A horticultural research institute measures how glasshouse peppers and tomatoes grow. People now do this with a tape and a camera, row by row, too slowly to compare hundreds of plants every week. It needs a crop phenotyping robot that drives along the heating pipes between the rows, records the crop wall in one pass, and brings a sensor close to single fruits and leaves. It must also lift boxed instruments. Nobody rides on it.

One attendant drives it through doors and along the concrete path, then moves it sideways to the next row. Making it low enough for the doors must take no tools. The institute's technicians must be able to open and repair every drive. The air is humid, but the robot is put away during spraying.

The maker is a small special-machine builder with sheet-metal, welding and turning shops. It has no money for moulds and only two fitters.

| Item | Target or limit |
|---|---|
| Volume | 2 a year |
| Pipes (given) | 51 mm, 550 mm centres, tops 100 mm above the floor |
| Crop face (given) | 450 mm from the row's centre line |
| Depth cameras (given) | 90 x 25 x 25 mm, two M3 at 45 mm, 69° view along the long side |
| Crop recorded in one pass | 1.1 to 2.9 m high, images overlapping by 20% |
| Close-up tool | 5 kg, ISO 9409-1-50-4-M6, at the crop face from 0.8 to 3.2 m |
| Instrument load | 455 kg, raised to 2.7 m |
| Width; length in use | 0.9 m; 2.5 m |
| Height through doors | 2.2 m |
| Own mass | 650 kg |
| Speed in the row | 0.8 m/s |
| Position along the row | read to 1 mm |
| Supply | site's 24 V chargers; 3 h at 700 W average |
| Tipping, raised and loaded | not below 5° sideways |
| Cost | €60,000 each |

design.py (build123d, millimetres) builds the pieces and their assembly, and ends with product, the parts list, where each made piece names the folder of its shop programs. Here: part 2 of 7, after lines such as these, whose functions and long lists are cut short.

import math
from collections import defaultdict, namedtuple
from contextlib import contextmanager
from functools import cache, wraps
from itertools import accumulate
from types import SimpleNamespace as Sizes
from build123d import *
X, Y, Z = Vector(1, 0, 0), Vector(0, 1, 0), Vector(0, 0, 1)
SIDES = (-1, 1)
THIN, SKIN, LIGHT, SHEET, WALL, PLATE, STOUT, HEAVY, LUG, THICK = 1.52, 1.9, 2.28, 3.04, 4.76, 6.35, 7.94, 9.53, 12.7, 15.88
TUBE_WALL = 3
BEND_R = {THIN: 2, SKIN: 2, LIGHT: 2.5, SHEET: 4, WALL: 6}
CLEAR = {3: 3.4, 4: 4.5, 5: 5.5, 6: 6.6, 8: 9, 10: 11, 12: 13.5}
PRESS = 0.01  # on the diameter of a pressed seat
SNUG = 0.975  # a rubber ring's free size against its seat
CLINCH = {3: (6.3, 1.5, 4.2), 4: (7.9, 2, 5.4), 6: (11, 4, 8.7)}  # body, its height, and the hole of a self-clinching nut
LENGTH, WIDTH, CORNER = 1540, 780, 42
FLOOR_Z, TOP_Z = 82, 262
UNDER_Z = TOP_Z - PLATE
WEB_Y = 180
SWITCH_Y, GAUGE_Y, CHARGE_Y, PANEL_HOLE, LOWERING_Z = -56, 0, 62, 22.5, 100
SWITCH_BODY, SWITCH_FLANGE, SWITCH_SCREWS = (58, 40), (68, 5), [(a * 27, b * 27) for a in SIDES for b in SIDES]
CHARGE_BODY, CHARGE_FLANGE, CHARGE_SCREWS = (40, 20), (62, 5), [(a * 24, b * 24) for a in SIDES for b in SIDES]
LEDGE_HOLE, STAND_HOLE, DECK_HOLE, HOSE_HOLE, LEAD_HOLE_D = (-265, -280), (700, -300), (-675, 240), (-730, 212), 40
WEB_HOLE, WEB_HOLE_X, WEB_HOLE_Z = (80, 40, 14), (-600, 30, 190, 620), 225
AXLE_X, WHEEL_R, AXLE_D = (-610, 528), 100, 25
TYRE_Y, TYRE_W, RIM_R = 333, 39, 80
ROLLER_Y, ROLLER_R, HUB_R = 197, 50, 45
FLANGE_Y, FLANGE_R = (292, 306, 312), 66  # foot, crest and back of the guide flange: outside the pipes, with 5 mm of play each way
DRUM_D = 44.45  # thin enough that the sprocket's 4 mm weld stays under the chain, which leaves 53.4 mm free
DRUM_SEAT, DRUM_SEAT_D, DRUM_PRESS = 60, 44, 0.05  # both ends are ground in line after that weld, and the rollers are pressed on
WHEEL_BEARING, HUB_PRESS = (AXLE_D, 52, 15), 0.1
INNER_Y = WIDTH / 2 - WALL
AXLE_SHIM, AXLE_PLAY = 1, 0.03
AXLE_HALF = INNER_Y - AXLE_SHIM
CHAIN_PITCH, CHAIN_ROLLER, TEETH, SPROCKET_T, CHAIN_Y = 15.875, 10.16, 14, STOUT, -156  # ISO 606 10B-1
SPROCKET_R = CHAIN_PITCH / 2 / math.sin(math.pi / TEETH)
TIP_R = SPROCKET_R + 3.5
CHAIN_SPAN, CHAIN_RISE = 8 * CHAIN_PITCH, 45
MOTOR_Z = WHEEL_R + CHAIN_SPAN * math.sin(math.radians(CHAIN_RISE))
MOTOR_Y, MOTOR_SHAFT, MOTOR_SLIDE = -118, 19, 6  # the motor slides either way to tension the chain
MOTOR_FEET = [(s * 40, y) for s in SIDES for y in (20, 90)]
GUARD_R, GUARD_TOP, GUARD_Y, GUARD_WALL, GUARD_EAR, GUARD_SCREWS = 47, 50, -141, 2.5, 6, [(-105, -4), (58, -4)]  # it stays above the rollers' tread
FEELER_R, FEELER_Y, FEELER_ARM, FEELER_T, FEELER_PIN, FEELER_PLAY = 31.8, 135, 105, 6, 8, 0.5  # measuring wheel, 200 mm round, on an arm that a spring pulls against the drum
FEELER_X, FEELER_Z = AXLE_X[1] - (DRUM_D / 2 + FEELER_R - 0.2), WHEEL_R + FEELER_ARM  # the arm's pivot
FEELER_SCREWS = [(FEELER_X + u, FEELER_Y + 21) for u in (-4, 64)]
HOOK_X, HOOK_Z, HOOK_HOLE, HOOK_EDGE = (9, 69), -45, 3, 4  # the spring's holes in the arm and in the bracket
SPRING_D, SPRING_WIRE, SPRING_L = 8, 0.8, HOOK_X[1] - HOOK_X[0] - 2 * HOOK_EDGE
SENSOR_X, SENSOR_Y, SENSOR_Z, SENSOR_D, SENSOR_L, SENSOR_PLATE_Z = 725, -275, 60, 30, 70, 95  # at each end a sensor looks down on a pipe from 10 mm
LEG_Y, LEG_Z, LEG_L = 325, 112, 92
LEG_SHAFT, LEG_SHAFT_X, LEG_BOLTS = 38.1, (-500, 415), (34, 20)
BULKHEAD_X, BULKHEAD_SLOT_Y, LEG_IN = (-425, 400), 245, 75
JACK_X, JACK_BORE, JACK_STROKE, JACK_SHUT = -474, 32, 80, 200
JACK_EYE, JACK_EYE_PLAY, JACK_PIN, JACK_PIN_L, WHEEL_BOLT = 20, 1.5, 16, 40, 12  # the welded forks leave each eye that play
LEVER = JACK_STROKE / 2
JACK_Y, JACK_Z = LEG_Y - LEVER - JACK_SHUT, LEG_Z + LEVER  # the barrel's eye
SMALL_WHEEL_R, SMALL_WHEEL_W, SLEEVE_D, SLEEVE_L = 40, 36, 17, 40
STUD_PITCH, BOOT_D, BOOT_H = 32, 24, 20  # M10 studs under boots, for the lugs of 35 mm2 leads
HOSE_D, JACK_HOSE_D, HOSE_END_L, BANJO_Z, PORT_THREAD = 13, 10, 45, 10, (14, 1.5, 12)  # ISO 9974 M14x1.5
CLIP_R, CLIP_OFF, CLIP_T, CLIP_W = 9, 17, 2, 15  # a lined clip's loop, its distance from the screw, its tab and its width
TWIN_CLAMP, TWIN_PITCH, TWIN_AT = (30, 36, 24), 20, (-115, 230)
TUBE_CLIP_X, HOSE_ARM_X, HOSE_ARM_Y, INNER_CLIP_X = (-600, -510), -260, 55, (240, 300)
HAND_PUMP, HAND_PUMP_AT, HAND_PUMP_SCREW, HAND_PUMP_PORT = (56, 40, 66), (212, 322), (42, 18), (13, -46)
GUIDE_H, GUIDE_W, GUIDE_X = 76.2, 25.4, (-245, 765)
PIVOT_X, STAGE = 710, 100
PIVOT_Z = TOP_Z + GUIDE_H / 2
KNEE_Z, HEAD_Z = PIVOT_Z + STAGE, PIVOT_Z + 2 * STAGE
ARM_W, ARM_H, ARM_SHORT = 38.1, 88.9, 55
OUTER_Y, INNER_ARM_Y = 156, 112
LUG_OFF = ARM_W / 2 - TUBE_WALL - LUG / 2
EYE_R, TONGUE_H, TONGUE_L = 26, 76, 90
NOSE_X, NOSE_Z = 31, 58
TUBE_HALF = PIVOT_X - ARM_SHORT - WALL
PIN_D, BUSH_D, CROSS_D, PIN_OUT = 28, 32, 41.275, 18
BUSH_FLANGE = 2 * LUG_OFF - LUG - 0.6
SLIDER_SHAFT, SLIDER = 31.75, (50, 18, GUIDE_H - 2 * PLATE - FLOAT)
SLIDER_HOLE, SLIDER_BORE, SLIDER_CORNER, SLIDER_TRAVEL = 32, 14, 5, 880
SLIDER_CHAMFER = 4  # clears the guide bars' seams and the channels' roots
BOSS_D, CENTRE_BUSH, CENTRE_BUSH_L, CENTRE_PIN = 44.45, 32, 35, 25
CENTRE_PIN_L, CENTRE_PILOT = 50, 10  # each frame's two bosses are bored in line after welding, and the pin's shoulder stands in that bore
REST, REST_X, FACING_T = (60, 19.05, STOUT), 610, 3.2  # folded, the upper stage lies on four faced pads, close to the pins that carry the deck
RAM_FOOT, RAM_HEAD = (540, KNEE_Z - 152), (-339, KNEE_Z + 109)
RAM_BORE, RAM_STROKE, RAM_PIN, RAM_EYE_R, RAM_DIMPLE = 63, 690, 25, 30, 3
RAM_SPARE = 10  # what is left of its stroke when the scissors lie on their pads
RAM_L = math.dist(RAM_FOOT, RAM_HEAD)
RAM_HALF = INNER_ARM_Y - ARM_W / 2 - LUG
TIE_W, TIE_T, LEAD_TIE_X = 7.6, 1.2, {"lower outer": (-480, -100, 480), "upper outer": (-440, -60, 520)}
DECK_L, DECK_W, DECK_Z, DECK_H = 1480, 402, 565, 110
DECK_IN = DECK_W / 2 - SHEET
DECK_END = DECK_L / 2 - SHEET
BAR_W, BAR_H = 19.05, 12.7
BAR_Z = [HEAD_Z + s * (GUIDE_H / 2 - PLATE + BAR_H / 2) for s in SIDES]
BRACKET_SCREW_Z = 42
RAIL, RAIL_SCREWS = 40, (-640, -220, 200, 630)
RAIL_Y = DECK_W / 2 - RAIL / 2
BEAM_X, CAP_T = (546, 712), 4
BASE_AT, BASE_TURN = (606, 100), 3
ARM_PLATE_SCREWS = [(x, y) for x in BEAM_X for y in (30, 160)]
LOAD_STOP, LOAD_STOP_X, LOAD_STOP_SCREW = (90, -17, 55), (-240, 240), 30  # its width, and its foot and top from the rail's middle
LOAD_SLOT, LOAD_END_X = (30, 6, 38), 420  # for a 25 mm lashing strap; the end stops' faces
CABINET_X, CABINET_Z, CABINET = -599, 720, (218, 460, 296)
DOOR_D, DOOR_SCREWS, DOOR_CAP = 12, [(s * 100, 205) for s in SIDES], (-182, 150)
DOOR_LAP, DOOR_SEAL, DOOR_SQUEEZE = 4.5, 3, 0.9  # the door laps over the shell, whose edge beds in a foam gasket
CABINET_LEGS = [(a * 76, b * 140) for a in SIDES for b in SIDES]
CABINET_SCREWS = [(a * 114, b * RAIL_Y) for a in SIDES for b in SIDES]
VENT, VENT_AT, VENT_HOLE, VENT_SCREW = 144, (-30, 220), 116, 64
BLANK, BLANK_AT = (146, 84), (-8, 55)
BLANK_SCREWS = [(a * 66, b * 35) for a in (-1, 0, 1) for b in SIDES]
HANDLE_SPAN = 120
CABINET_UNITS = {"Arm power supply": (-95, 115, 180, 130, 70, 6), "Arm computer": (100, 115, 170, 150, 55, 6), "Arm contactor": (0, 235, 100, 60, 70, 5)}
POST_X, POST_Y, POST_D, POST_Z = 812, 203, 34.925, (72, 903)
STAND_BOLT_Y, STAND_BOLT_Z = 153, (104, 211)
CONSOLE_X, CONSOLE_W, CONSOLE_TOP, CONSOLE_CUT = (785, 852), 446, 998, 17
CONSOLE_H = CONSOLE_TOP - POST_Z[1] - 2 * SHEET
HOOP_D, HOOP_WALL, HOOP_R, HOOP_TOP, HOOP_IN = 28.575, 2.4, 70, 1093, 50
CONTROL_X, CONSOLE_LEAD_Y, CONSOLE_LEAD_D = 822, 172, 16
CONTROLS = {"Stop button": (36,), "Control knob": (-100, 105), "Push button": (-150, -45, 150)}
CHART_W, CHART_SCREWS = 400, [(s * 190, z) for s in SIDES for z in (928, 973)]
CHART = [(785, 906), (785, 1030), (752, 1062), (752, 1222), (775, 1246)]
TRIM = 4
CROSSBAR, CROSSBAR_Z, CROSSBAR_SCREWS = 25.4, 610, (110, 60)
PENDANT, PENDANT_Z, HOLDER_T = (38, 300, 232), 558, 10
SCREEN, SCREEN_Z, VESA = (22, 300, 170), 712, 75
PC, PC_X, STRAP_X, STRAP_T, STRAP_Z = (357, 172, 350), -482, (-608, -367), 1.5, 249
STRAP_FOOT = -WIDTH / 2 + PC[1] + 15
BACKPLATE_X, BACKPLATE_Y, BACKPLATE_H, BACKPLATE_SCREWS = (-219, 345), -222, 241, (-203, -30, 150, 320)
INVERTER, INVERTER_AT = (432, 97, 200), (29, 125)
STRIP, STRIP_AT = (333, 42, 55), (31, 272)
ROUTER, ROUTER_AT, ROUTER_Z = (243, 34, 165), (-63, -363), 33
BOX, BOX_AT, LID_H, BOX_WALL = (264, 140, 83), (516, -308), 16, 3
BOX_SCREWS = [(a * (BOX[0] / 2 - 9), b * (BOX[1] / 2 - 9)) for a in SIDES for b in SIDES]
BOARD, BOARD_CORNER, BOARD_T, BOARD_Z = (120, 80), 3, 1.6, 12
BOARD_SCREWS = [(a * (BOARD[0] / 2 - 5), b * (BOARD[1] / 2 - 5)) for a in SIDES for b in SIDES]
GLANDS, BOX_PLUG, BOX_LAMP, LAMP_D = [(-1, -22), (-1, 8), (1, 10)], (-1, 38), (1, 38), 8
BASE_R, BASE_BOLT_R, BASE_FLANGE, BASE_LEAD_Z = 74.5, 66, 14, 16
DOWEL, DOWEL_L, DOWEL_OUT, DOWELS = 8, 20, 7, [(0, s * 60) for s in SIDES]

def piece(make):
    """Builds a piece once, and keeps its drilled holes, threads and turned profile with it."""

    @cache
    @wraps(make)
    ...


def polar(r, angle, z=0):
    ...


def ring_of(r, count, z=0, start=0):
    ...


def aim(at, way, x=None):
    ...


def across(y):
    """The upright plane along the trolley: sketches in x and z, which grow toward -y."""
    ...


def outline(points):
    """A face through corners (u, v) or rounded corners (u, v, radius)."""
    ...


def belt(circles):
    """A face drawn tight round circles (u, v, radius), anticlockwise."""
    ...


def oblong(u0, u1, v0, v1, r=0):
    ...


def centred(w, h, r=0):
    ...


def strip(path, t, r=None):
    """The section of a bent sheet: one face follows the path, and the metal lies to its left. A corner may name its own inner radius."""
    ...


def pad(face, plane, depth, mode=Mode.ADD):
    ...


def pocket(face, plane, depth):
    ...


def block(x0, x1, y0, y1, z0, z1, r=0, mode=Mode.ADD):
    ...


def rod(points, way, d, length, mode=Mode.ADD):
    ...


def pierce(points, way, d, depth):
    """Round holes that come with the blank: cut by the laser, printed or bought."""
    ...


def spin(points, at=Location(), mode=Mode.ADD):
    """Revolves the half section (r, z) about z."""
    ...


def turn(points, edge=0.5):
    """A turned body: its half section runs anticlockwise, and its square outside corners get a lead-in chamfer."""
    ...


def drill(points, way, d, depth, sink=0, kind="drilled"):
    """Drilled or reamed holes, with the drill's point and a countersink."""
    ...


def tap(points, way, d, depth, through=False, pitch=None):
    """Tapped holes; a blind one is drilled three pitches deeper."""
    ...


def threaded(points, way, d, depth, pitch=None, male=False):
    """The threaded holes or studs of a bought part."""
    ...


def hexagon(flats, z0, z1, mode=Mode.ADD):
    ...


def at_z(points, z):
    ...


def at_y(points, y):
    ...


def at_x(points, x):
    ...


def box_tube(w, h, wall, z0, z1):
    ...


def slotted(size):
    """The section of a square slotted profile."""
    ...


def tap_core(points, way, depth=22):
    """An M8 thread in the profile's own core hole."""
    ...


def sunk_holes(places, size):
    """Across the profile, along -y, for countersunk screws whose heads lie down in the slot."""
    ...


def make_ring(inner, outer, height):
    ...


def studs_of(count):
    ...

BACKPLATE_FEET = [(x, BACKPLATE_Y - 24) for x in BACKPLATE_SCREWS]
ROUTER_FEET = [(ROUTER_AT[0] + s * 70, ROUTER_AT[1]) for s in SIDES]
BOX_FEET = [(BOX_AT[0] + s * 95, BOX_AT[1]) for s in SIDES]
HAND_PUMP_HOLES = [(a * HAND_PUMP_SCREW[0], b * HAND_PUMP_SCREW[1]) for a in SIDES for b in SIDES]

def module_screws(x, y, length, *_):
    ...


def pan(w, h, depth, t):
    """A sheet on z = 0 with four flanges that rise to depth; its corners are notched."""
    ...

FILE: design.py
@piece
def make_hand_pump():  # it hangs through the far ledge, outside the scissors; its lever lies stowed, and is drawn as one with it
    (length, width, depth), (u, v) = HAND_PUMP, HAND_PUMP_PORT
    with BuildPart() as part:
        pad(centred(length, width, 4), Plane.XY, -depth)
        pad(centred(2 * HAND_PUMP_SCREW[0] + 20, 2 * HAND_PUMP_SCREW[1] + 20, 8), Plane.XY, 8)
        rod([(-8, 0, 8)], Z, 20, 20)
        pad(outline([(8, 8), (26, 8), (26, 42, 6), (-30, 42, 3), (-30, 22, 3), (8, 22)]), across(11), 22)
        rod([(-30, 0, 32)], -X, 16, 270)
        pierce([(s * u, -width / 2, v) for s in SIDES], Y, 14, 1)
        pierce(at_z(HAND_PUMP_HOLES, 0), Z, CLEAR[8], 8)
    return part.part


@piece
def make_hose_end():  # with its crimped ferrule
    thread, pitch, depth = PORT_THREAD
    with BuildPart() as part:
        hexagon(19, 0, 16)
        spin([(0, 16), (8.5, 16), (8.5, HOSE_END_L, 1.5), (0, HOSE_END_L)])
        threaded([(0, 0, 0)], -Z, thread, depth, pitch, male=True)
    return part.part


@piece
def make_banjo():  # with its hollow bolt and crimped ferrule
    thread, pitch, depth = PORT_THREAD
    with BuildPart() as part:
        rod([(0, 0, 0)], Z, 24, 2 * BANJO_Z)
        hexagon(19, 2 * BANJO_Z, 2 * BANJO_Z + 6)
        rod([(0, 0, BANJO_Z)], X, 17, HOSE_END_L)
        threaded([(0, 0, 0)], -Z, thread, depth, pitch, male=True)
    return part.part


@piece
def make_hose_clip():  # its origin lies under its screw, and the hose runs along y
    near, far, r = CLIP_OFF - CLIP_R, CLIP_OFF + CLIP_R, CLIP_R
    with BuildPart() as part:
        pad(outline([(-8, 0), (far, 0, r), (far, 2 * r, r), (near, 2 * r, r), (near, CLIP_T, 1), (-8, CLIP_T)]), across(CLIP_W / 2), CLIP_W)
        pierce([(CLIP_OFF, CLIP_W / 2, r)], -Y, HOSE_D, CLIP_W)
        pierce([(0, 0, 0)], Z, CLEAR[6], CLIP_T)
    return part.part


@piece
def make_twin_clamp():  # its halves and cover plate are drawn as one
    length, width, height = TWIN_CLAMP
    with BuildPart() as part:
        pad(centred(length, width, 2), Plane.XY, height)
        pierce([(-length / 2, s * TWIN_PITCH / 2, height / 2) for s in SIDES], X, JACK_HOSE_D, length)
        pierce([(0, 0, 0)], Z, CLEAR[6], height)
    return part.part


@piece
def make_main_switch():
    """Its flange is screwed to the panel's face, at z = 0; its two studs lie behind."""
    (body, depth), (flange, t) = SWITCH_BODY, SWITCH_FLANGE
    with BuildPart() as part:
        rod([(0, 0, 0)], -Z, body, depth)
        rod([(x, 0, -depth) for x, _ in studs_of(2)], -Z, BOOT_D, BOOT_H)
        pad(centred(flange, flange, 6), Plane.XY, t)
        spin([(0, t), (22, t), (22, t + 3), (11, t + 6), (11, 24), (0, 24)])
        block(-9, 9, -30, 22, 24, 38, 6)
        pierce(at_z(SWITCH_SCREWS, 0), Z, CLEAR[4], t)
    return part.part


@piece
def make_charge_socket():
    """Its flange is screwed to the panel's face, at z = 0; its lid is drawn shut."""
    (body, depth), (flange, t) = CHARGE_BODY, CHARGE_FLANGE
    with BuildPart() as part:
        rod([(0, 0, 0)], -Z, body, depth)
        pad(centred(flange, flange, 5), Plane.XY, t)
        spin([(0, t), (27, t), (25, t + 2), (25, 26), (28, 26), (28, 33, 3), (0, 36)])
        block(-10, 10, 20, 36, 14, 33, 3)
        pierce(at_z(CHARGE_SCREWS, 0), Z, CLEAR[4], t)
    return part.part


@piece
def make_panel_part(kind):
    """A control that sits in a 22.5 mm hole, held by its nut; the panel's face is at z = 0."""
    with BuildPart() as part:
        threaded([(0, 0, 0)], -Z, 22, 12, 1.5, male=True)
        rod([(0, 0, -12)], -Z, 19, 8)
        if kind == "Stop button":
            spin([(0, 0), (20, 0), (20, 4), (12, 8), (12, 22), (19, 24), (19, 38, 6), (0, 38)])
        elif kind == "Control knob":
            spin([(0, 0), (15, 0), (15, 8), (13, 10), (12, 28, 2), (0, 28)])
        elif kind == "Push button":
            spin([(0, 0), (15, 0), (15, 9, 2), (11, 9), (11, 13, 2), (0, 13)])
        elif kind == "Lowering handle":  # drawn as one with its sleeve
            spin([(0, 0), (14, 0), (14, 2), (4, 2), (4, 16), (0, 16)])
            block(-20, 20, -6, 6, 16, 26, 5)
        elif kind == "Door cap":
            spin([(0, 0), (17, 0), (17, 3, 1.5), (0, 3)])
        else:
            block(-19, 19, -11, 11, 0, 6, 3)
            block(-14, 14, -5, 5, 5, 6, mode=Mode.SUBTRACT)
    return part.part


# ---------------------------------------------------------------- wheelsets and drive; z runs outward along the axle


@piece
def make_axle():
    """It stands still under a steady load, so it slides by hand through both bearings; their outer rings, which turn, are the pressed ones."""
    r = (AXLE_D - AXLE_PLAY) / 2
    with BuildPart() as part:
        turn([(0, -AXLE_HALF), (r - 0.25, -AXLE_HALF), (r, 3 - AXLE_HALF), (r, AXLE_HALF - 3), (r - 0.25, AXLE_HALF), (0, AXLE_HALF)])
        for s in SIDES:
            tap([(0, 0, s * AXLE_HALF)], -s * Z, 12, 30)
    return part.part


@piece
def make_drum_tube():
    r, seat, bore, end = DRUM_D / 2, (DRUM_SEAT_D + DRUM_PRESS) / 2, DRUM_D / 2 - WALL, ROLLER_Y + DRUM_SEAT
    half = [(r, ROLLER_Y - 4), (seat, ROLLER_Y - 2), (seat, end - 2), (seat - 0.25, end)]
    with BuildPart() as part:
        turn([(bore, -end), *[(u, -z) for u, z in half[::-1]], *half, (bore, end)], edge=10)
    return part.part


@piece
def make_rail_roller():
    """The wheel disc grips it short of the bearing, so that the seat keeps its size."""
    end, seat, bore, land = TYRE_Y + TYRE_W - ROLLER_Y, (WHEEL_BEARING[1] - PRESS) / 2, 23, DRUM_SEAT + 12
    grip, free = HUB_R + HUB_PRESS / 2, end - WHEEL_BEARING[2]
    flange = [(r, y - ROLLER_Y) for r, y in zip((ROLLER_R, FLANGE_R, FLANGE_R, ROLLER_R), (*FLANGE_Y, FLANGE_Y[-1]))]
    with BuildPart() as part:
        turn([(DRUM_SEAT_D / 2, 0), (ROLLER_R, 0), *flange, (ROLLER_R, end - TYRE_W), (grip, end - TYRE_W), (grip, free - 2), (HUB_R - 0.2, free), (HUB_R - 0.2, end), (seat, end),
              (seat, free), (bore, free), (bore, land), (DRUM_SEAT_D / 2 - 2, land), (DRUM_SEAT_D / 2 - 2, DRUM_SEAT), (DRUM_SEAT_D / 2, DRUM_SEAT)], 1)
    return part.part


@piece
def make_wheel_disc():
    with BuildPart() as part:
        turn([(HUB_R, 0), (RIM_R, 0), (RIM_R, TYRE_W), (HUB_R, TYRE_W)], 1)
    return part.part


@piece
def make_tyre():  # its steel band is drawn as one with the rubber
    with BuildPart() as part:
        spin([(SNUG * RIM_R, 0), (WHEEL_R, 0, 6), (WHEEL_R, TYRE_W, 6), (SNUG * RIM_R, TYRE_W)])
    return part.part


def sprocket_teeth():
    """ISO 606 teeth: a seat for each roller, and flanks that run to a flat tip."""
    step, points = 360 / TEETH, []
    for k in range(TEETH):
        for r, a, seat in ((TIP_R, k - 0.43, 0), (SPROCKET_R - 11, k, CHAIN_ROLLER / 2), (TIP_R, k + 0.43, 0)):
            points.append((polar(r, a * step).X, polar(r, a * step).Y, seat))
    pad(outline(points), Plane.XY.offset(-SPROCKET_T / 2), SPROCKET_T)


@piece
def make_drum_sprocket():
    with BuildPart() as part:
        sprocket_teeth()
        pierce([(0, 0, -SPROCKET_T)], Z, DRUM_D + 0.3, 2 * SPROCKET_T)
    return part.part


@piece
def make_motor_sprocket():
    with BuildPart() as part:
        sprocket_teeth()
        rod([(0, 0, 0)], Z, 50, 28)
        pierce([(0, 0, -SPROCKET_T)], Z, MOTOR_SHAFT, 40)
        block(-3, 3, 0, 12.3, -SPROCKET_T, 30, mode=Mode.SUBTRACT)
        threaded([(25, 0, 18)], -X, 6, 25 - MOTOR_SHAFT / 2 + 0.6)
    return part.part


@piece
def make_chain():  # its links are drawn as one band
    loop = lambda r: belt([(0, 0, r), (CHAIN_SPAN, 0, r)])
    with BuildPart() as part:
        pad(loop(SPROCKET_R + 7), Plane.XY.offset(-8), 16)
        pocket(loop(SPROCKET_R - 7), Plane.XY.offset(-8), 16)
        pocket(loop(TIP_R + 0.05), Plane.XY.offset(-4.8), 9.6)
    return part.part


@piece
def make_chain_guard():  # a trough round the sprocket that hangs below the chassis
    def trough(r, top):
        corner = r * math.tan(math.radians(CHAIN_RISE / 2))
        return outline([(r, top), (r, -r, r - 0.5), (-corner, -r, r - 0.5), (-corner - (r + top) / math.tan(math.radians(CHAIN_RISE)), top)])

    width, r = GUARD_Y + WEB_Y, DRUM_D / 2 + 3
    with BuildPart() as part:
        pad(trough(GUARD_R, GUARD_TOP), across(GUARD_Y), width)
        pad(belt([(u, v, 12) for u, v in GUARD_SCREWS]), across(GUARD_EAR - WEB_Y), GUARD_EAR)
        pocket(trough(GUARD_R - GUARD_WALL, GUARD_TOP + 1), across(GUARD_Y - GUARD_WALL), width - GUARD_WALL - GUARD_EAR)
        pocket(outline([(-r, -r, r), (r, -r, r), (r, GUARD_TOP), (-r, GUARD_TOP)]), across(GUARD_Y), width)
        pierce(at_y(GUARD_SCREWS, -WEB_Y), Y, CLEAR[6], GUARD_EAR)
    return part.part


@piece
def make_gearmotor():  # its axis is y, and it hangs by its feet
    top = UNDER_Z - MOTOR_Z
    with BuildPart() as part:
        pad(oblong(-52, 52, -52, top, 10), across(110), 110)
        rod([(0, 110, 0)], Y, 102, 135)
        rod([(0, 245, 0)], Y, 92, 35)
        block(-25, 25, 140, 200, -66, -40, 4)
        pierce([(0, 0, 0)], Y, MOTOR_SHAFT + 0.1, 40)
        threaded(at_z(MOTOR_FEET, top), -Z, 8, 16)
    return part.part


@piece
def make_gearmotor_shaft():  # with its key
    out = MOTOR_Y - CHAIN_Y + SPROCKET_T / 2
    with BuildPart() as part:
        rod([(0, 0, -out)], Z, MOTOR_SHAFT, out + 39.8)
        block(-3, 3, 0, 12, 2 - out, -12)
    return part.part


@piece
def make_encoder_bracket():
    top, leg = UNDER_Z - FEELER_Z, HOOK_X[1] - HOOK_EDGE
    with BuildPart() as part:
        pad(strip([(34, top), (0, top), (0, 0)], SHEET), Plane.YZ.offset(-16), leg + 32)
        pad(outline([(-16, 0), (-16, -16, 6), (leg, -16, 6), (leg, HOOK_Z - 8, 2), (leg + 16, HOOK_Z - 8, 6), (leg + 16, 0)]), across(SHEET), SHEET)
        pierce([(HOOK_X[1], 0, HOOK_Z)], Y, HOOK_HOLE, SHEET)
        drill([(0, 0, 0)], Y, 6.2, SHEET + 0.5)
        drill([(x - FEELER_X, y - FEELER_Y, top) for x, y in FEELER_SCREWS], -Z, CLINCH[6][2], SHEET + 0.5)
    return part.part


@piece
def make_encoder_arm():
    w = HOOK_X[0] + HOOK_EDGE
    with BuildPart() as part:
        pad(oblong(-w, w, -FEELER_ARM, w, w - 1), Plane.XZ, FEELER_T)
        rod([(0, 0, -FEELER_ARM)], -Y, 40, FEELER_T)
        pierce([(0, 0, -FEELER_ARM)], -Y, PANEL_HOLE, FEELER_T)
        drill([(HOOK_X[0], 0, HOOK_Z)], -Y, HOOK_HOLE, FEELER_T + 1)
        drill([(0, 0, 0)], -Y, FEELER_PIN + 0.1, FEELER_T + 1)
    return part.part


def make_encoder_spring():
    return make_ring(SPRING_D / 2 - SPRING_WIRE, SPRING_D / 2, SPRING_L)


@piece
def make_wheel_encoder():
    with BuildPart() as part:
        rod([(0, 0, 0)], -Z, 40, 30)
        threaded([(0, 0, 0)], Z, 22, 11, 1.5, male=True)
        pierce([(0, 0, 11)], -Z, 6.05, 25)
    return part.part


FEELER_HUB, FEELER_W, FEELER_SCREW_Z = 26, 12, 16
ENCODER_SHAFT, ENCODER_FLAT = (6, 47.9), (0.5, 15)


@piece
def make_encoder_shaft():  # the measuring wheel's set screw bears on its flat
    (d, length), (depth, run) = ENCODER_SHAFT, ENCODER_FLAT
    with BuildPart() as part:
        rod([(0, 0, 0)], Z, d, length)
        block(d / 2 - depth, d, -d, d, length - run, length, mode=Mode.SUBTRACT)
    return part.part


@piece
def make_measuring_hub():
    with BuildPart() as part:
        spin([(3, 0), (FEELER_HUB, 0), (FEELER_HUB, FEELER_W), (9, FEELER_W), (9, 20), (3, 20)])
        threaded([(9, 0, FEELER_SCREW_Z)], -X, 4, 7)
    return part.part


@piece
def make_sensor_bracket():  # it is welded to an end wall, which lies toward -x
    back = SENSOR_X + WALL - LENGTH / 2
    with BuildPart() as part:
        pad(outline([(back, -25), (25, -25, 20), (25, 25, 20), (back, 25)]), Plane.XY, WALL)
        pierce([(0, 0, 0)], Z, SENSOR_D + 0.5, WALL)
    return part.part


@piece
def make_rail_sensor():
    with BuildPart() as part:
        threaded([(0, 0, 0)], Z, SENSOR_D, SENSOR_L - 10, 1.5, male=True)
        rod([(0, 0, SENSOR_L - 10)], Z, 12, 10)
    return part.part


@piece
def make_sensor_nut():
    with BuildPart() as part:
        hexagon(36, 0, 5)
        threaded([(0, 0, 0)], Z, SENSOR_D, 5, 1.5)
    return part.part


# ---------------------------------------------------------------- transfer wheels
# The plates on a shaft are drawn about its middle, with x toward the trolley's middle.

LEG_SCREWS = [(a * LEG_BOLTS[0], b * LEG_BOLTS[1]) for a in SIDES for b in SIDES]


@piece
def make_transfer_bulkhead():
    """It ties web, top and side together, and carries one of the shaft's bearings."""
    side, web, low, top, r, snipe = LEG_Y - INNER_Y, LEG_Y - WEB_Y - WALL, FLOOR_Z - LEG_Z, UNDER_Z - LEG_Z, LEG_SHAFT / 2 + 2, 8
    with BuildPart() as part:
        pad(outline([(side, low), (-r, low), (-r, r, r), (r, r, r), (r, low), (web, low), (web, top - snipe), (web - snipe, top), (side + snipe, top), (side, top - snipe)]), across(WALL / 2), WALL)
        pocket(Pos(LEG_Y - BULKHEAD_SLOT_Y, WEB_HOLE_Z - LEG_Z) * centred(*WEB_HOLE), across(WALL / 2), WALL)
        pierce(at_y(LEG_SCREWS, WALL / 2), -Y, CLEAR[8], WALL)
    return part.part


@piece
def make_transfer_cheek():
    with BuildPart() as part:
        pad(belt([(0, 0, 30), (LEG_L, 0, 18)]), across(HEAVY / 2), HEAVY)
        pierce([(0, HEAVY / 2, 0)], -Y, LEG_SHAFT + 0.3, HEAVY)
        pierce([(LEG_L, HEAVY / 2, 0)], -Y, WHEEL_BOLT + 0.5, HEAVY)
    return part.part


@piece
def make_transfer_lever():
    """Two of them make the fork for a jack's rod."""
    with BuildPart() as part:
        pad(belt([(0, 0, 32), (-LEVER, LEVER, 16)]), across(HEAVY / 2), HEAVY)
        pierce([(0, HEAVY / 2, 0)], -Y, LEG_SHAFT + 0.3, HEAVY)
        drill([(-LEVER, HEAVY / 2, LEVER)], -Y, JACK_PIN + 0.03, HEAVY + 2, kind="reamed")
    return part.part


@piece
def make_transfer_bearing():
    """One half, so that it comes off the welded shaft."""
    u, v = LEG_BOLTS
    with BuildPart() as part:
        pad(outline([(0.3, -v - 12), (u + 12, -v - 12, 12), (u + 12, v + 12, 12), (0.3, v + 12)]), across(HEAVY / 2), HEAVY)
        pierce([(0, HEAVY / 2, 0)], -Y, LEG_SHAFT + 0.3, HEAVY)
        tap([(u, HEAVY / 2, s * v) for s in SIDES], -Y, 8, HEAVY, True)
    return part.part


@piece
def make_jack_anchor():
    """Two of them hang from the chassis top, and make the forks for both barrels, which pull against each other."""
    top = UNDER_Z - JACK_Z
    with BuildPart() as part:
        pad(belt([(-JACK_Y, 0, 20), (JACK_Y, 0, 20), (60, top, 0), (-60, top, 0)]), across(HEAVY / 2), HEAVY)
        pocket(oblong(-45, 45, 15, top - 25, 15), across(HEAVY / 2), HEAVY)
        drill([(s * JACK_Y, HEAVY / 2, 0) for s in SIDES], -Y, JACK_PIN + 0.03, HEAVY + 2, kind="reamed")
    return part.part


@piece
def make_transfer_wheel():  # its two ball bearings are drawn as one with the hub
    r, w, bore = SMALL_WHEEL_R, SMALL_WHEEL_W / 2, SLEEVE_D / 2 + 0.05
    with BuildPart() as part:
        spin([(bore, -w), (r, -w, 4), (r, w, 4), (bore, w)])
    return part.part


@piece
def make_wheel_sleeve():
    """The bearings' inner rings and their spacers, which the bolt clamps between the cheeks."""
    bore, r, w, end = WHEEL_BOLT / 2 + 0.1, SLEEVE_D / 2, SMALL_WHEEL_W / 2 + 0.2, SLEEVE_L / 2
    with BuildPart() as part:
        spin([(bore, -end), (r + 3, -end), (r + 3, -w), (r, -w), (r, w), (r + 3, w), (r + 3, end), (bore, end)])
    return part.part


def cylinder_eye(d, width, pin):
    rod([(0, -width / 2, 0)], Y, d, width)
    pierce([(0, -width / 2, 0)], Y, pin + 0.1, width)


@piece
def make_barrel(bore, ports, port_way, shut, stem, eye_d, eye_w, pin):
    """A hydraulic cylinder along x from its eye; the bore is drawn at the rod's size."""
    front, (thread, pitch, depth) = shut - 0.75 * eye_d - 8, PORT_THREAD
    with BuildPart() as part:
        rod([(0.3 * eye_d, 0, 0)], X, eye_w if eye_w < bore else bore, 0.5 * eye_d)
        rod([(0.75 * eye_d, 0, 0)], X, bore + 10, front - 0.75 * eye_d)
        way, tapped = Vector(port_way), bore == RAM_BORE
        rod([(x, 0, 0) for x in ports], way, 26 if tapped else 14, bore / 2 + PORT_H)
        if tapped:
            threaded([X * x + way * (bore / 2 + PORT_H) for x in ports], -way, thread, depth + 2, pitch)
        cylinder_eye(eye_d, eye_w, pin)
        pierce([(front, 0, 0)], -X, stem + 0.1, front - eye_d)
    return part.part


@piece
def make_piston_rod(shut, stem, eye_d, eye_w, pin):
    with BuildPart() as part:
        rod([(-0.3 * eye_d, 0, 0)], -X, stem, shut - 1.3 * eye_d)
        cylinder_eye(eye_d, eye_w, pin)
    return part.part


JACK_STEM, JACK_PORTS, RAM_PORT, PORT_H = 16, (125, 150), 64, 11
JACK = (JACK_SHUT, JACK_STEM, 34, JACK_EYE - JACK_EYE_PLAY, JACK_PIN)
RAM = (RAM_L - RAM_SPARE, 40, 46, 2 * RAM_HALF - 1, RAM_PIN)

# ---------------------------------------------------------------- scissors


@piece
def make_scissor_tube():
    with BuildPart() as part:
        box_tube(ARM_H, ARM_W, TUBE_WALL, -TUBE_HALF, TUBE_HALF)
        drill([(0, ARM_W / 2, 0)], -Y, 44.5, ARM_W + 1)
    return part.part


@piece
def make_tube_cap():
    """It shuts a scissor tube, and leads the lug's load into all four walls."""
    h, n, r = ARM_H / 2, TONGUE_H / 2 + 0.15, 2 * TUBE_WALL
    with BuildPart() as part:
        half = [(h, -ARM_W / 2, r), (h, LUG_OFF + LUG / 2, TUBE_WALL), (n, LUG_OFF + LUG / 2), (n, LUG_OFF - LUG / 2)]
        pad(outline(half + [(-u, *v) for u, *v in half[::-1]]), Plane.XY, WALL)
    return part.part


@piece
def make_scissor_tie():  # drawn round a tube and the leads on its side
    w, h, r = ARM_W / 2, ARM_H / 2, 2 * TUBE_WALL
    inner = outline([(w, -h, r), (w, -4, 4), (w + 9.5, 3, 4), (w + 9.5, h, r), (-w, h, r), (-w, -h, r)]).outer_wire()
    with BuildPart() as part:
        pad(Face(inner.offset_2d(TIE_T), [inner]), Plane.YZ.offset(-TIE_W / 2), TIE_W)
    return part.part


@piece
def make_rest(t):  # a pad, or its rubber facing
    with BuildPart() as part:
        pad(centred(*REST[:2]), Plane.XY, t)
    return part.part


HOSE_ARM_SCREWS = [(s * 20, 0) for s in SIDES]


@piece
def make_hose_arm():  # it reaches under the inner tube, and is screwed on once the frames are pinned together
    clip = HOSE_ARM_Y + CLIP_OFF - OUTER_Y
    with BuildPart() as part:
        pad(belt([(0, clip - CLIP_OFF, 12), *[(u, v, 10) for u, v in HOSE_ARM_SCREWS[::-1]]]), Plane.XY, WALL)
        pierce(at_z(HOSE_ARM_SCREWS, 0), Z, CLEAR[6], WALL)
        tap([(0, clip, WALL)], -Z, 6, WALL, True)
    return part.part


@piece
def make_scissor_pin(arm_y):
    """A nipple in each end greases the bush there through a cross hole"""
    r, half = PIN_D / 2, arm_y + PIN_OUT
    with BuildPart() as part:
        turn([(0, -half), (r - 0.2, -half), (r, 1.5 - half), (r, half - 1.5), (r - 0.2, half), (0, half)])
        drill([(r + 0.5, 0, 0)], -X, CLEAR[6], PIN_D + 2)
        for s in SIDES:
            tap([(0, 0, s * half)], -s * Z, 6, 8)
            drill([(r + 0.5, 0, s * (half - 10))], -X, 3, r)
    return part.part


@piece
def make_ram_pin():  # a set screw's tip stands in each dimple
    with BuildPart() as part:
        rod([(0, 0, -RAM_HALF - LUG)], Z, RAM_PIN, 2 * (RAM_HALF + LUG))
        drill([(RAM_PIN / 2 + 0.5, 0, s * (RAM_HALF + LUG / 2)) for s in SIDES], -X, CLEAR[6], RAM_DIMPLE + 0.5)
    return part.part


@piece
def make_lug(kind):
    """Its tongue is welded into the tube, which lies toward -x and half a stage above the pin."""
    low, high, back = (STAGE - TONGUE_H) / 2, (STAGE + TONGUE_H) / 2, -ARM_SHORT - TONGUE_L
    nose = [(NOSE_X - EYE_R, 0, EYE_R), (NOSE_X, NOSE_Z, 0)] if kind == "hinge" else [(0, 0, EYE_R)]
    with BuildPart() as part:
        pad(belt([(back, low, 0), (1 - ARM_SHORT, low, 0), *nose, (7 - ARM_SHORT, high, 0), (back, high, 0)]), across(LUG / 2), LUG)
        if kind == "hinge":
            drill([(0, LUG / 2, 0)], -Y, BUSH_D, LUG + 2, kind="bored")
        else:
            pierce([(0, LUG / 2, 0)], -Y, (PIN_D if kind == "pivot" else SLIDER_SHAFT) + 0.3, LUG)
    return part.part

@piece
def make_pivot_bracket(on):
    """It stands on the chassis, or hangs from the deck, and takes a bush."""
    r = DECK_END - PIVOT_X
    with BuildPart() as part:
        if on == "chassis":
            pad(belt([(-50, TOP_Z - PIVOT_Z, 0), (46, TOP_Z - PIVOT_Z, 0), (0, 0, r)]), across(LUG / 2), LUG)
        else:
            top = DECK_Z - SHEET - HEAD_Z
            pad(belt([(0, 0, r), (46, top, 0), (-r, top, 0)]), across(LUG / 2), LUG)
            tap([(-r, 0, BRACKET_SCREW_Z)], X, 6, 14)
        drill([(0, LUG / 2, 0)], -Y, BUSH_D, LUG + 2, kind="bored")
    return part.part


@piece
def make_pivot_bush():
    bore, seat = PIN_D / 2 + 0.1, BUSH_D / 2 + 0.025
    with BuildPart() as part:
        turn([(bore, -BUSH_FLANGE), (22, -BUSH_FLANGE), (22, 0), (seat, 0), (seat, LUG), (bore, LUG)])
    return part.part


def cross_half(arm_y):
    return arm_y - LUG_OFF - LUG / 2


@piece
def make_cross_tube(arm_y):
    half = cross_half(arm_y)
    with BuildPart() as part:
        rod([(0, 0, -half)], Z, CROSS_D, 2 * half)
        pierce([(0, 0, -half)], Z, CROSS_D - 2 * WALL, 2 * half)
        drill([(CROSS_D / 2, 0, 0)], -X, CLEAR[6], CROSS_D + 1)
    return part.part


@piece
def make_cross_plate(arm_y):
    """It ties the noses of an upper frame; its lower corners clear the other frame's lugs."""
    wide, narrow, low, step = arm_y + LUG_OFF + LUG / 2, cross_half(arm_y) - 4, -39, 32
    with BuildPart() as part:
        half = [(narrow, low, 4), (narrow, step, 4), (wide, step), (wide, NOSE_Z)]
        pad(outline(half + [(-u, *v) for u, *v in half[::-1]]), Plane.YZ, WALL)
    return part.part


@piece
def make_bush_boss():
    rough = CENTRE_BUSH / 2 - 2
    with BuildPart() as part:
        turn([(rough, 0), (BOSS_D / 2 - 0.1, 0), (BOSS_D / 2 - 0.1, ARM_W), (rough, ARM_W)])
        drill([(0, 0, ARM_W)], -Z, CENTRE_BUSH, ARM_W + 2, kind="bored")
        lead_in(CENTRE_BUSH / 2, Pos(0, 0, ARM_W))
    return part.part


def make_centre_bush():
    return make_ring(CENTRE_PIN / 2 + 0.04, CENTRE_BUSH / 2 + 0.015, CENTRE_BUSH_L)


NUT_BOSS_L = OUTER_Y - INNER_ARM_Y - 0.4


@piece
def make_nut_boss():
    with BuildPart() as part:
        turn([(0, 0), (BOSS_D / 2 - 0.1, 0), (BOSS_D / 2 - 0.1, NUT_BOSS_L), (0, NUT_BOSS_L)])
        pierce([(0, 0, 0)], Z, CENTRE_PIN, CENTRE_PILOT)
        lead_in(CENTRE_PIN / 2, aim((0, 0, 0), -Z))
        tap([(0, 0, CENTRE_PILOT)], Z, 20, NUT_BOSS_L - CENTRE_PILOT, True)
    return part.part


@piece
def make_ram_lug(reach):
    """Welded to the inner face of a tube whose middle lies so far above the pin."""
    with BuildPart() as part:
        pad(belt([(0, 0, RAM_EYE_R), (70, reach - 22, 10), (70, reach + 26, 10), (-70, reach + 26, 10), (-70, reach - 22, 10)]), across(LUG / 2), LUG)
        pierce([(0, LUG / 2, 0)], -Y, RAM_PIN + 0.25, LUG)
        tap([(0, 0, -RAM_EYE_R)], Z, 6, RAM_EYE_R - RAM_PIN / 2 + 1, True)
    return part.part


FOOT_REACH, HEAD_REACH = PIVOT_Z + STAGE / 2 - RAM_FOOT[1], RAM_HEAD[1] - KNEE_Z - STAGE / 2


@piece
def make_slider():
    length, width, height = SLIDER
    with BuildPart() as part:
        pad(centred(length, height, SLIDER_CORNER), Plane.XY, width)
        chamfer(part.faces().sort_by(Axis.Z)[0].edges(), SLIDER_CHAMFER)
        pierce([(0, 0, width)], -Z, SLIDER_HOLE, SLIDER_BORE)
    return part.part


# ---------------------------------------------------------------- deck

BAR_Y = DECK_IN - BAR_W / 2
END_SCREWS = {-1: [(s * (OUTER_Y + LUG_OFF), HEAD_Z + BRACKET_SCREW_Z) for s in SIDES], 1: [(s * BAR_Y, z) for s in SIDES for z in BAR_Z]}
DECK_LEAD = (-440, -60)


@piece
def make_deck():
    y = DECK_W / 2
    with BuildPart() as part:
        pad(strip([(y, -DECK_H), (y, 0), (-y, 0), (-y, -DECK_H)], SHEET), Plane.YZ.offset(-DECK_L / 2), DECK_L)
        pierce([(-PIVOT_X, y, HEAD_Z - DECK_Z)], -Y, PIN_D + 4, SHEET)  # the head pin goes in here
        pierce([(*DECK_LEAD, 0)], -Z, LEAD_HOLE_D, SHEET)
        drill([(x, s * RAIL_Y, 0) for x in RAIL_SCREWS for s in SIDES], -Z, CLINCH[6][2], SHEET + 0.5)
    return part.part


@piece
def make_deck_end(end):
    y, r = DECK_IN - 0.3, BEND_R[SHEET]
    with BuildPart() as part:
        pad(outline([(-y, -DECK_H - 3), (y, -DECK_H - 3), (y, -SHEET - 0.3, r), (-y, -SHEET - 0.3, r)]), Plane.YZ, SHEET)
        pocket(oblong(20 - y, y - 20, -2 * DECK_H, 10 - DECK_H, 3), Plane.YZ, SHEET)
        if end < 0:  # the head lugs swing out here
            for s in SIDES:
                pocket(oblong(s * (OUTER_Y - LUG_OFF) - 10, s * (OUTER_Y - LUG_OFF) + 10, -2 * DECK_H, HEAD_Z - DECK_Z + 4, 3), Plane.YZ, SHEET)
        pierce([(0, v, z - DECK_Z) for v, z in END_SCREWS[end]], X, CLEAR[6], SHEET)
    return part.part


@piece
def make_guide_bar():
    """Stitched to the deck's skirt on the track's side, by 3 mm fillets of 50 in every 100, which the slider's chamfers clear."""
    half = (DECK_END - GUIDE_X[0]) / 2
    with BuildPart() as part:
        pad(centred(BAR_W, BAR_H), Plane.YZ.offset(-half), 2 * half)
        for s in SIDES:
            tap([(s * half, 0, 0)], -s * X, 6, 14)
    return part.part


@piece
def make_deck_rail():
    with BuildPart() as part:
        pad(slotted(RAIL), Plane.XY.offset(-DECK_L / 2), DECK_L)
        sunk_holes(RAIL_SCREWS, RAIL)
    return part.part


@piece
def make_arm_beam():
    half = DECK_W / 2 - CAP_T
    with BuildPart() as part:
        pad(slotted(RAIL), Plane.XY.offset(-half), 2 * half)
        sunk_holes((-RAIL_Y, RAIL_Y), RAIL)
    return part.part


@piece
def make_load_stop():
    """It stands against a deck rail's outer face, and a lashing strap is threaded through its slot."""
    (width, low, high), (length, height, middle) = LOAD_STOP, LOAD_SLOT
    with BuildPart() as part:
        pad(oblong(-width / 2, width / 2, low, high, 8), Plane.XZ, WALL)
        pocket(Pos(0, middle) * centred(length, height, 2), Plane.XZ, WALL)
        pierce([(s * LOAD_STOP_SCREW, 0, 0) for s in SIDES], -Y, CLEAR[6], WALL)
    return part.part


@piece
def make_arm_plate():
    x, y = BASE_AT
    with BuildPart() as part:
        block(BEAM_X[0] - RAIL / 2 - x, BEAM_X[1] + RAIL / 2 - x, -90, 90, 0, THICK, 8)
        drill([(u - x, v - y, THICK) for u, v in ARM_PLATE_SCREWS], -Z, CLEAR[6], THICK + 1)
        drill(at_z(DOWELS, THICK), -Z, DOWEL - 2 * PRESS, THICK + 2, kind="reamed")
        tap(ring_of(BASE_BOLT_R, 4, THICK, 45), -Z, 8, THICK, True)
    return part.part


# ---------------------------------------------------------------- arm cabinet; its origin is the middle of its underside

LEG_H = CABINET_Z - DECK_Z - RAIL - PLATE
BACK_X, DOOR_X = -CABINET[0] / 2, CABINET[0] / 2 - THIN - DOOR_SEAL + DOOR_SQUEEZE
CABINET_LEADS, CABINET_GLANDS, GLAND_HOLE = [(30, -60), (30, 60)], [(40, -108), (40, 108)], 16.4


@piece
def make_cabinet_plate():
    with BuildPart() as part:
        block(-128, 128, -DECK_W / 2, DECK_W / 2, 0, PLATE, 6)
        pierce(at_z(CABINET_LEGS, 0), Z, CLEAR[8], PLATE)
        pierce(at_z(CABINET_SCREWS, 0), Z, CLEAR[6], PLATE)
    return part.part


@piece
def make_cabinet_leg():
    with BuildPart() as part:
        pad(slotted(RAIL), Plane.XY, LEG_H)
        tap_core([(0, 0, 0)], Z)
        tap_core([(0, 0, LEG_H)], -Z)
    return part.part


@piece
def make_cabinet_shell():
    y, (u, v) = CABINET[1] / 2, VENT_AT
    with BuildPart() as part:
        pad(strip([(DOOR_X, y), (BACK_X, y), (BACK_X, -y), (DOOR_X, -y)], THIN), Plane.XY.offset(THIN), CABINET[2] - 2 * THIN)
        pierce([(u, -y, v)], Y, VENT_HOLE, 2 * y)
        pierce([(u + s * VENT_SCREW, -y, v + s * VENT_SCREW) for s in SIDES], Y, CLEAR[4], 2 * y)
        pierce(at_x([p for size in CABINET_UNITS.values() for p in module_screws(*size)], BACK_X), X, CLEAR[5], THIN)
        pocket(oblong(BLANK_AT[0] - 55, BLANK_AT[0] + 55, BLANK_AT[1] - 25, BLANK_AT[1] + 25, 4), across(THIN - y), THIN)
        drill([(BLANK_AT[0] + a, -y, BLANK_AT[1] + b) for a, b in BLANK_SCREWS], Y, CLINCH[3][2], THIN + 0.5)
    return part.part


@piece
def make_cabinet_sheet(which):
    y, r = CABINET[1] / 2, BEND_R[THIN] + THIN
    with BuildPart() as part:
        pad(outline([(DOOR_X, y), (BACK_X, y, r), (BACK_X, -y, r), (DOOR_X, -y)]), Plane.XY, THIN)
        if which == "roof":
            pierce([(0, s * HANDLE_SPAN / 2, 0) for s in SIDES], Z, CLEAR[6], THIN)
        else:
            pierce(at_z(CABINET_LEGS, 0), Z, CLEAR[8], THIN)
            pierce(at_z(CABINET_LEADS, 0), Z, LEAD_HOLE_D, THIN)
            pierce(at_z(CABINET_GLANDS, 0), Z, GLAND_HOLE, THIN)
    return part.part


@piece
def make_cabinet_door():
    with BuildPart() as part:
        pan(CABINET[1] + 2 * DOOR_LAP, CABINET[2] + 2 * DOOR_LAP, DOOR_D, THIN)
        pierce([(y, CABINET[2] / 2 - z, 0) for y, z in DOOR_SCREWS], Z, CLEAR[6], THIN)
        pierce([(DOOR_CAP[0], CABINET[2] / 2 - DOOR_CAP[1], 0)], Z, PANEL_HOLE, THIN)
    return part.part


@piece
def make_door_gasket():
    with BuildPart() as part:
        pad(centred(CABINET[1] + 1.5, CABINET[2] + 1.5), Plane.XY, DOOR_SEAL)
        pocket(centred(CABINET[1] - 16, CABINET[2] - 16, 4), Plane.XY, DOOR_SEAL)
    return part.part


@piece
def make_door_screw():
    """Its smooth head gives fingers no grip: it takes a key."""
    with BuildPart() as part:
        spin([(0, 0), (11, 0), (11, 2), (7, 8, 2), (0, 8)])
        hexagon(5, 3.5, 8, Mode.SUBTRACT)
        threaded([(0, 0, 0)], -Z, 6, 12, male=True)
    return part.part


@piece
def make_blanking_plate():
    with BuildPart() as part:
        pad(centred(*BLANK, 5), Plane.XY, THIN)
        pierce(at_z(BLANK_SCREWS, 0), Z, CLEAR[3], THIN)
    return part.part


@piece
def make_filter_fan():
    with BuildPart() as part:
        pad(centred(VENT, VENT, 4), Plane.XY, 9)
        for k in range(-4, 5):
            block(-58, 58, k * 13 - 4, k * 13 + 4, 3, 9, mode=Mode.SUBTRACT)
        rod([(0, 0, 0)], -Z, VENT_HOLE - 1, 32)
        threaded([(a * VENT_SCREW, b * VENT_SCREW, 0) for a in SIDES for b in SIDES], Z, 4, 8)
    return part.part


@piece
def make_handle():
    y = HANDLE_SPAN / 2 + 6
    with BuildPart() as part:
        pad(strip([(y, 0), (y, 48), (-y, 48), (-y, 0)], 12, 8), Plane.YZ.offset(-11), 22)
        threaded([(0, s * HANDLE_SPAN / 2, 0) for s in SIDES], Z, 6, 14)
    return part.part


# ---------------------------------------------------------------- control stand

STAND_Z = sum(STAND_BOLT_Z) / 2
BACK, FRONT = (x - POST_X for x in CONSOLE_X)
CONSOLE = [(BACK, -CONSOLE_W / 2), (FRONT - CONSOLE_CUT, -CONSOLE_W / 2), (FRONT, CONSOLE_CUT - CONSOLE_W / 2),
           (FRONT, CONSOLE_W / 2 - CONSOLE_CUT), (FRONT - CONSOLE_CUT, CONSOLE_W / 2), (BACK, CONSOLE_W / 2)]
CROSSBAR_HALF = POST_Y - POST_D / 2 - 5
CHART_TAB_Z = (CHART_SCREWS[0][1] + CHART_SCREWS[1][1]) / 2


@piece
def make_post():
    length = POST_Z[1] - POST_Z[0]
    with BuildPart() as part:
        rod([(0, 0, 0)], Z, POST_D, length)
        pierce([(0, 0, 0)], Z, POST_D - 2 * TUBE_WALL, length)
        drill([(POST_D / 2, 0, length - HOOP_IN / 2)], -X, CLEAR[6], POST_D + 1)
    return part.part


@piece
def make_post_bracket():
    edge = POST_Y + WALL / 2
    with BuildPart() as part:
        pad(strip([(POST_X - POST_D / 2 - LENGTH / 2, edge), (0, edge), (0, STAND_BOLT_Y - 25)], WALL), Plane.XY.offset(-72), 144)
        pierce([(0, STAND_BOLT_Y, z - STAND_Z) for z in STAND_BOLT_Z], X, CLEAR[10], WALL)
    return part.part


@piece
def make_console_shell():
    with BuildPart() as part:
        pad(strip(CONSOLE, SKIN), Plane.XY, CONSOLE_H)
    return part.part


@piece
def make_console_sheet(which):
    with BuildPart() as part:
        pad(outline([CONSOLE[0], *[(*p, BEND_R[SKIN] + SKIN) for p in CONSOLE[1:-1]], CONSOLE[-1]]), Plane.XY, SHEET)
        pierce([(0, s * POST_Y, 0) for s in SIDES], Z, HOOP_D + 0.4, SHEET)
        if which == "top":
            pierce([(CONTROL_X - POST_X, y, 0) for places in CONTROLS.values() for y in places], Z, PANEL_HOLE, SHEET)
        else:
            pierce([(0, -CONSOLE_LEAD_Y, 0)], Z, CONSOLE_LEAD_D, SHEET)
    return part.part


@piece
def make_console_tab():
    y = CHART_SCREWS[-1][0]
    with BuildPart() as part:
        pad(oblong(y - 10, CONSOLE_W / 2 - SKIN, -CONSOLE_H / 2, CONSOLE_H / 2), Plane.YZ, PLATE)
        tap([(0, y, z - CHART_TAB_Z) for _, z in CHART_SCREWS[:2]], X, 5, PLATE, True)
    return part.part


@piece
def make_hoop():
    top = HOOP_TOP - HOOP_D / 2 - POST_Z[1] + HOOP_IN
    with BuildPart() as part:
        with BuildLine():
            FilletPolyline((0, -POST_Y, 0), (0, -POST_Y, top), (0, POST_Y, top), (0, POST_Y, 0), radius=HOOP_R)
        with BuildSketch():
            with Locations((0, -POST_Y)):
                Circle(HOOP_D / 2)
                Circle(HOOP_D / 2 - HOOP_WALL, mode=Mode.SUBTRACT)
        sweep()
        drill([(HOOP_D / 2, s * POST_Y, HOOP_IN / 2) for s in SIDES], -X, CLEAR[6], HOOP_D + 1)
    return part.part


def chart_path(start=0):
    return [(x - CHART[0][0], z - CHART[0][1]) for x, z in CHART[start:]]


@piece
def make_chart_board():
    with BuildPart() as part:
        pad(strip(chart_path(), SKIN), across(CHART_W / 2), CHART_W)
        pierce([(0, y, z - CHART[0][1]) for y, z in CHART_SCREWS], -X, CLEAR[5], SKIN)
    return part.part


@piece
def make_side_trim():
    with BuildPart() as part:
        pad(strip([(u + 1.5, v) for u, v in chart_path(1)], 5, 2), across(TRIM / 2), TRIM)
    return part.part


@piece
def make_top_trim():
    with BuildPart() as part:
        block(-2.5, 2.5, -CHART_W / 2, CHART_W / 2, 0, TRIM)
    return part.part


@piece
def make_crossbar():
    with BuildPart() as part:
        pad(centred(CROSSBAR, CROSSBAR), Plane.XY.offset(-CROSSBAR_HALF), 2 * CROSSBAR_HALF)
        for face, y in zip((1, -1), CROSSBAR_SCREWS):
            tap([(face * CROSSBAR / 2, 0, s * y) for s in SIDES], -face * X, 6, 12)
    return part.part


@piece
def make_tube_clamp():  # its two halves and their screws are drawn as one
    with BuildPart() as part:
        rod([(0, 0, -16)], Z, POST_D + 9, 32)
        pad(centred(32, 32, 3), across(0), 40)
        pierce([(0, 0, -16)], Z, POST_D, 32)
        pocket(centred(CROSSBAR, CROSSBAR), across(CROSSBAR_HALF - POST_Y), 30)
    return part.part


@piece
def make_pendant_holder():
    """Its origin lies under the pendant's back."""
    depth, y = PENDANT[0] + 0.6, PENDANT[1] / 2 + 0.4
    with BuildPart() as part:
        block(-HOLDER_T, 0, -y, y, -6, 72)
        for s in SIDES:
            block(-HOLDER_T, depth + 4, s * y - 9, s * y + 9, -6, 72, 3)
        block(0, depth, -y, y, 0, 72, mode=Mode.SUBTRACT)
        holes = [(0, s * CROSSBAR_SCREWS[0], CROSSBAR_Z - PENDANT_Z) for s in SIDES]
        pierce(holes, -X, CLEAR[6], HOLDER_T)
        pierce(holes, -X, 13, HOLDER_T / 2 + 0.5)
    return part.part


@piece
def make_pendant():
    depth, y, h = PENDANT[0], PENDANT[1] / 2, PENDANT[2]
    with BuildPart() as part:
        pad(outline([(-y, 0, 4), (y, 0, 4), (y, h - 30, 18), (y - 80, h, 180), (80 - y, h, 180), (-y, h - 30, 18)]), Plane.YZ, depth)
        pocket(oblong(-132, 132, 20, 182, 2), Plane.YZ.offset(depth - 2), 2)
        rod([(depth, 22, h - 26)], X, 16, 2)
        pierce([(depth, -32, h - 26)], -X, 22, 10)
    return part.part


@piece
def make_pendant_glass():
    with BuildPart() as part:
        pad(oblong(-132, 132, 20, 182, 2), Plane.YZ.offset(PENDANT[0] - 2), 1.5)
    return part.part


@piece
def make_pendant_button():
    with BuildPart() as part:
        spin([(0, -10), (11, -10), (11, 0), (19, 0), (19, 3), (11, 4), (11, 9), (15, 10), (15, 18, 4), (0, 18)])
    return part.part


SCREEN_HOLES = [(a * VESA / 2, b * VESA / 2) for a in SIDES for b in SIDES]


@piece
def make_screen_plate():
    low = CROSSBAR_Z - SCREEN_Z
    with BuildPart() as part:
        pad(outline([(-80, low - 13, 5), (80, low - 13, 5), (55, 55, 8), (-55, 55, 8)]), Plane.YZ, SHEET)
        pierce(at_x(SCREEN_HOLES, 0), X, CLEAR[4], SHEET)
        pierce([(0, s * CROSSBAR_SCREWS[1], low) for s in SIDES], X, CLEAR[6], SHEET)
    return part.part


@piece
def make_screen():
    depth, w, h = SCREEN
    with BuildPart() as part:
        pad(centred(w, h, 8), Plane.YZ.offset(-depth), depth)
        pocket(centred(w - 24, h - 24, 2), Plane.YZ.offset(-depth), 1)
        threaded(at_x(SCREEN_HOLES, 0), -X, 4, 8)  # VESA 75
    return part.part


# ---------------------------------------------------------------- electronics on the ledge


@piece
def make_computer():
    x, y, h = PC[0] / 2, PC[1] / 2, PC[2]
    with BuildPart() as part:
        pad(oblong(-y, y, 0, h, 4), Plane.YZ.offset(-x), 2 * x)
        for u in (-x + 12, -x + 95):
            block(u, u + 52, 14 - y, y - 14, h - 1.5, h, 3, Mode.SUBTRACT)
        pocket(oblong(-x + 22, -x + 23.5, 0, h), across(1 - y), 1)
        pocket(oblong(-108, -35, 30, 250, 10), across(1 - y), 1)
        pocket(oblong(-60, 60, 40, 200, 3), Plane.YZ.offset(-x), 4)
    return part.part


@piece
def make_strap():
    y, h = PC[1] / 2, PC[2]
    with BuildPart() as part:
        pad(strip([(-y, STRAP_Z - 24 - TOP_Z), (-y, h, 4), (y, h, 4), (y, 0, 1), (y + 27, 0)], STRAP_T, 1), Plane.YZ.offset(-12.5), 25)
        pierce([(0, STRAP_FOOT + WIDTH / 2 - y, 0)], Z, CLEAR[6], STRAP_T)
        pierce([(0, -y, STRAP_Z - 12 - TOP_Z)], -Y, CLEAR[6], STRAP_T)
    return part.part


@piece
def make_strap_clip():
    with BuildPart() as part:
        pad(oblong(-16, 16, -12, 40, 4), Plane.XY, 5)
        pocket(oblong(-10, 10, 26, 44), Plane.XY, 5)
        pierce([(0, 0, 0)], Z, CLEAR[6], 5)
    return part.part


INVERTER_HOLES = [(a * 190, b * 35) for a in SIDES for b in SIDES]
STRIP_HOLES = [(s * 120, 0) for s in SIDES]


@piece
def make_inverter_plate():
    (a, b), (x, z) = BACKPLATE_X, STRIP_AT
    with BuildPart() as part:
        pad(strip([(-36, 0), (0, 0), (0, BACKPLATE_H)], SHEET), Plane.YZ.offset(a), b - a)
        pad(outline([(x - 150, BACKPLATE_H), (x + 150, BACKPLATE_H), (x + 150, z + 20, 6), (x - 150, z + 20, 6)]), Plane.XZ, SHEET)
        for (u, v), holes in ((INVERTER_AT, INVERTER_HOLES), (STRIP_AT, STRIP_HOLES)):
            pierce([(u + du, 0, v + dv) for du, dv in holes], -Y, CLEAR[5], SHEET)
        pierce([(u, v - BACKPLATE_Y, 0) for u, v in BACKPLATE_FEET], Z, CLEAR[6], SHEET)
    return part.part


@piece
def make_inverter():
    length, depth, h = INVERTER
    ribs = [(-depth + d, z + e) for z in range(84, -85, -14) for d, e in ((0, 3), (3, 3), (3, -3), (0, -3))]
    with BuildPart() as part:
        pad(outline([(0, -h / 2, 4), (0, h / 2, 4), (-depth, h / 2, 8), *ribs, (-depth, -h / 2, 8)]), Plane.YZ.offset(-length / 2), length)
        for y in (-25, -45, -65):
            block(-length / 2, length / 2, y - 3, y + 3, h / 2 - 3, h / 2, mode=Mode.SUBTRACT)
        threaded(at_y(INVERTER_HOLES, 0), -Y, 5, 10)
    return part.part


SOCKETS, SPARE_SOCKET = [-131 + k * 70 for k in range(4)], 2


@piece
def make_socket_strip():  # four CEE 7/3 sockets and a switch; the spare one's lid is shut, and the others stand open over their plugs
    length, depth, h = STRIP
    with BuildPart() as part:
        pad(centred(length, h, 14), Plane.XZ, depth)
        for k, x in enumerate(SOCKETS):
            if k == SPARE_SOCKET:
                pad(Pos(x, 0) * centred(46, 46, 6), across(-depth), 3)
            else:
                pierce([(x, -depth, 0)], Y, 38, 17)
                block(x - 23, x + 23, -depth - 40, 1 - depth, 21, 24)
        pad(oblong(121, 147, -10, 10, 2), across(-depth), 4)
        threaded(at_y(STRIP_HOLES, 0), -Y, 5, 10)
    return part.part


@piece
def make_mains_plug():
    with BuildPart() as part:
        spin([(0, 0), (19, 0), (19, 22), (12, 40, 6), (0, 40)])
    return part.part


@piece
def make_router_holder():
    x, y = ROUTER[0] / 2 + 0.5, ROUTER[1] / 2 + 0.5
    with BuildPart() as part:
        block(-x - 4, x + 4, -y - 4, y + 4, 0, 163, 3)
        block(-x, x, -y, y, ROUTER_Z, 163, mode=Mode.SUBTRACT)
        block(30 - x, x - 30, -y, y + 4, 6, 163, mode=Mode.SUBTRACT)
        pocket(outline([(30 - x, ROUTER_Z + 5), (x - 30, ROUTER_Z + 5), (x - 30, 145), (x - 14, 163), (14 - x, 163), (30 - x, 145)]), across(-y), 4)
        pierce([(u - ROUTER_AT[0], 0, 0) for u, _ in ROUTER_FEET], Z, CLEAR[6], 6)
    return part.part


@piece
def make_router():
    length, depth, h = ROUTER
    with BuildPart() as part:
        pad(oblong(-length / 2, length / 2, 0, h, 5), across(depth / 2), depth)
        for x in (-95, -4, 87):
            spin([(0, h), (6, h), (6, h + 40), (4, h + 195, 3), (0, h + 195)], Pos(x, 4, 0))
        block(-62, 0, -8, 8, h - 8, h, mode=Mode.SUBTRACT)
    return part.part


GLAND_Z = 36


@piece
def make_controller_box():
    (length, width, h), t = BOX, BOX_WALL
    h -= LID_H
    with BuildPart() as part:
        pad(centred(length, width, 8), Plane.XY, h)
        pocket(centred(length - 2 * t, width - 2 * t, 5), Plane.XY.offset(t), h)
        rod(at_z(BOX_SCREWS, 0), Z, 14, h)
        rod(at_z(BOARD_SCREWS, 0), Z, 8, BOARD_Z)
        pierce(at_z(BOX_SCREWS, h), -Z, 2.8, 14)
        pierce(at_z(BOARD_SCREWS, BOARD_Z), -Z, 2.3, 9)
        pierce([(u - BOX_AT[0], 0, 0) for u, _ in BOX_FEET], Z, CLEAR[6], t)
        for s, y in [*GLANDS, BOX_PLUG]:
            pierce([(s * length / 2, y, GLAND_Z)], -s * X, GLAND_HOLE, t)
        pierce([(length / 2, BOX_LAMP[1], GLAND_Z)], -X, LAMP_D + 0.4, t)
    return part.part
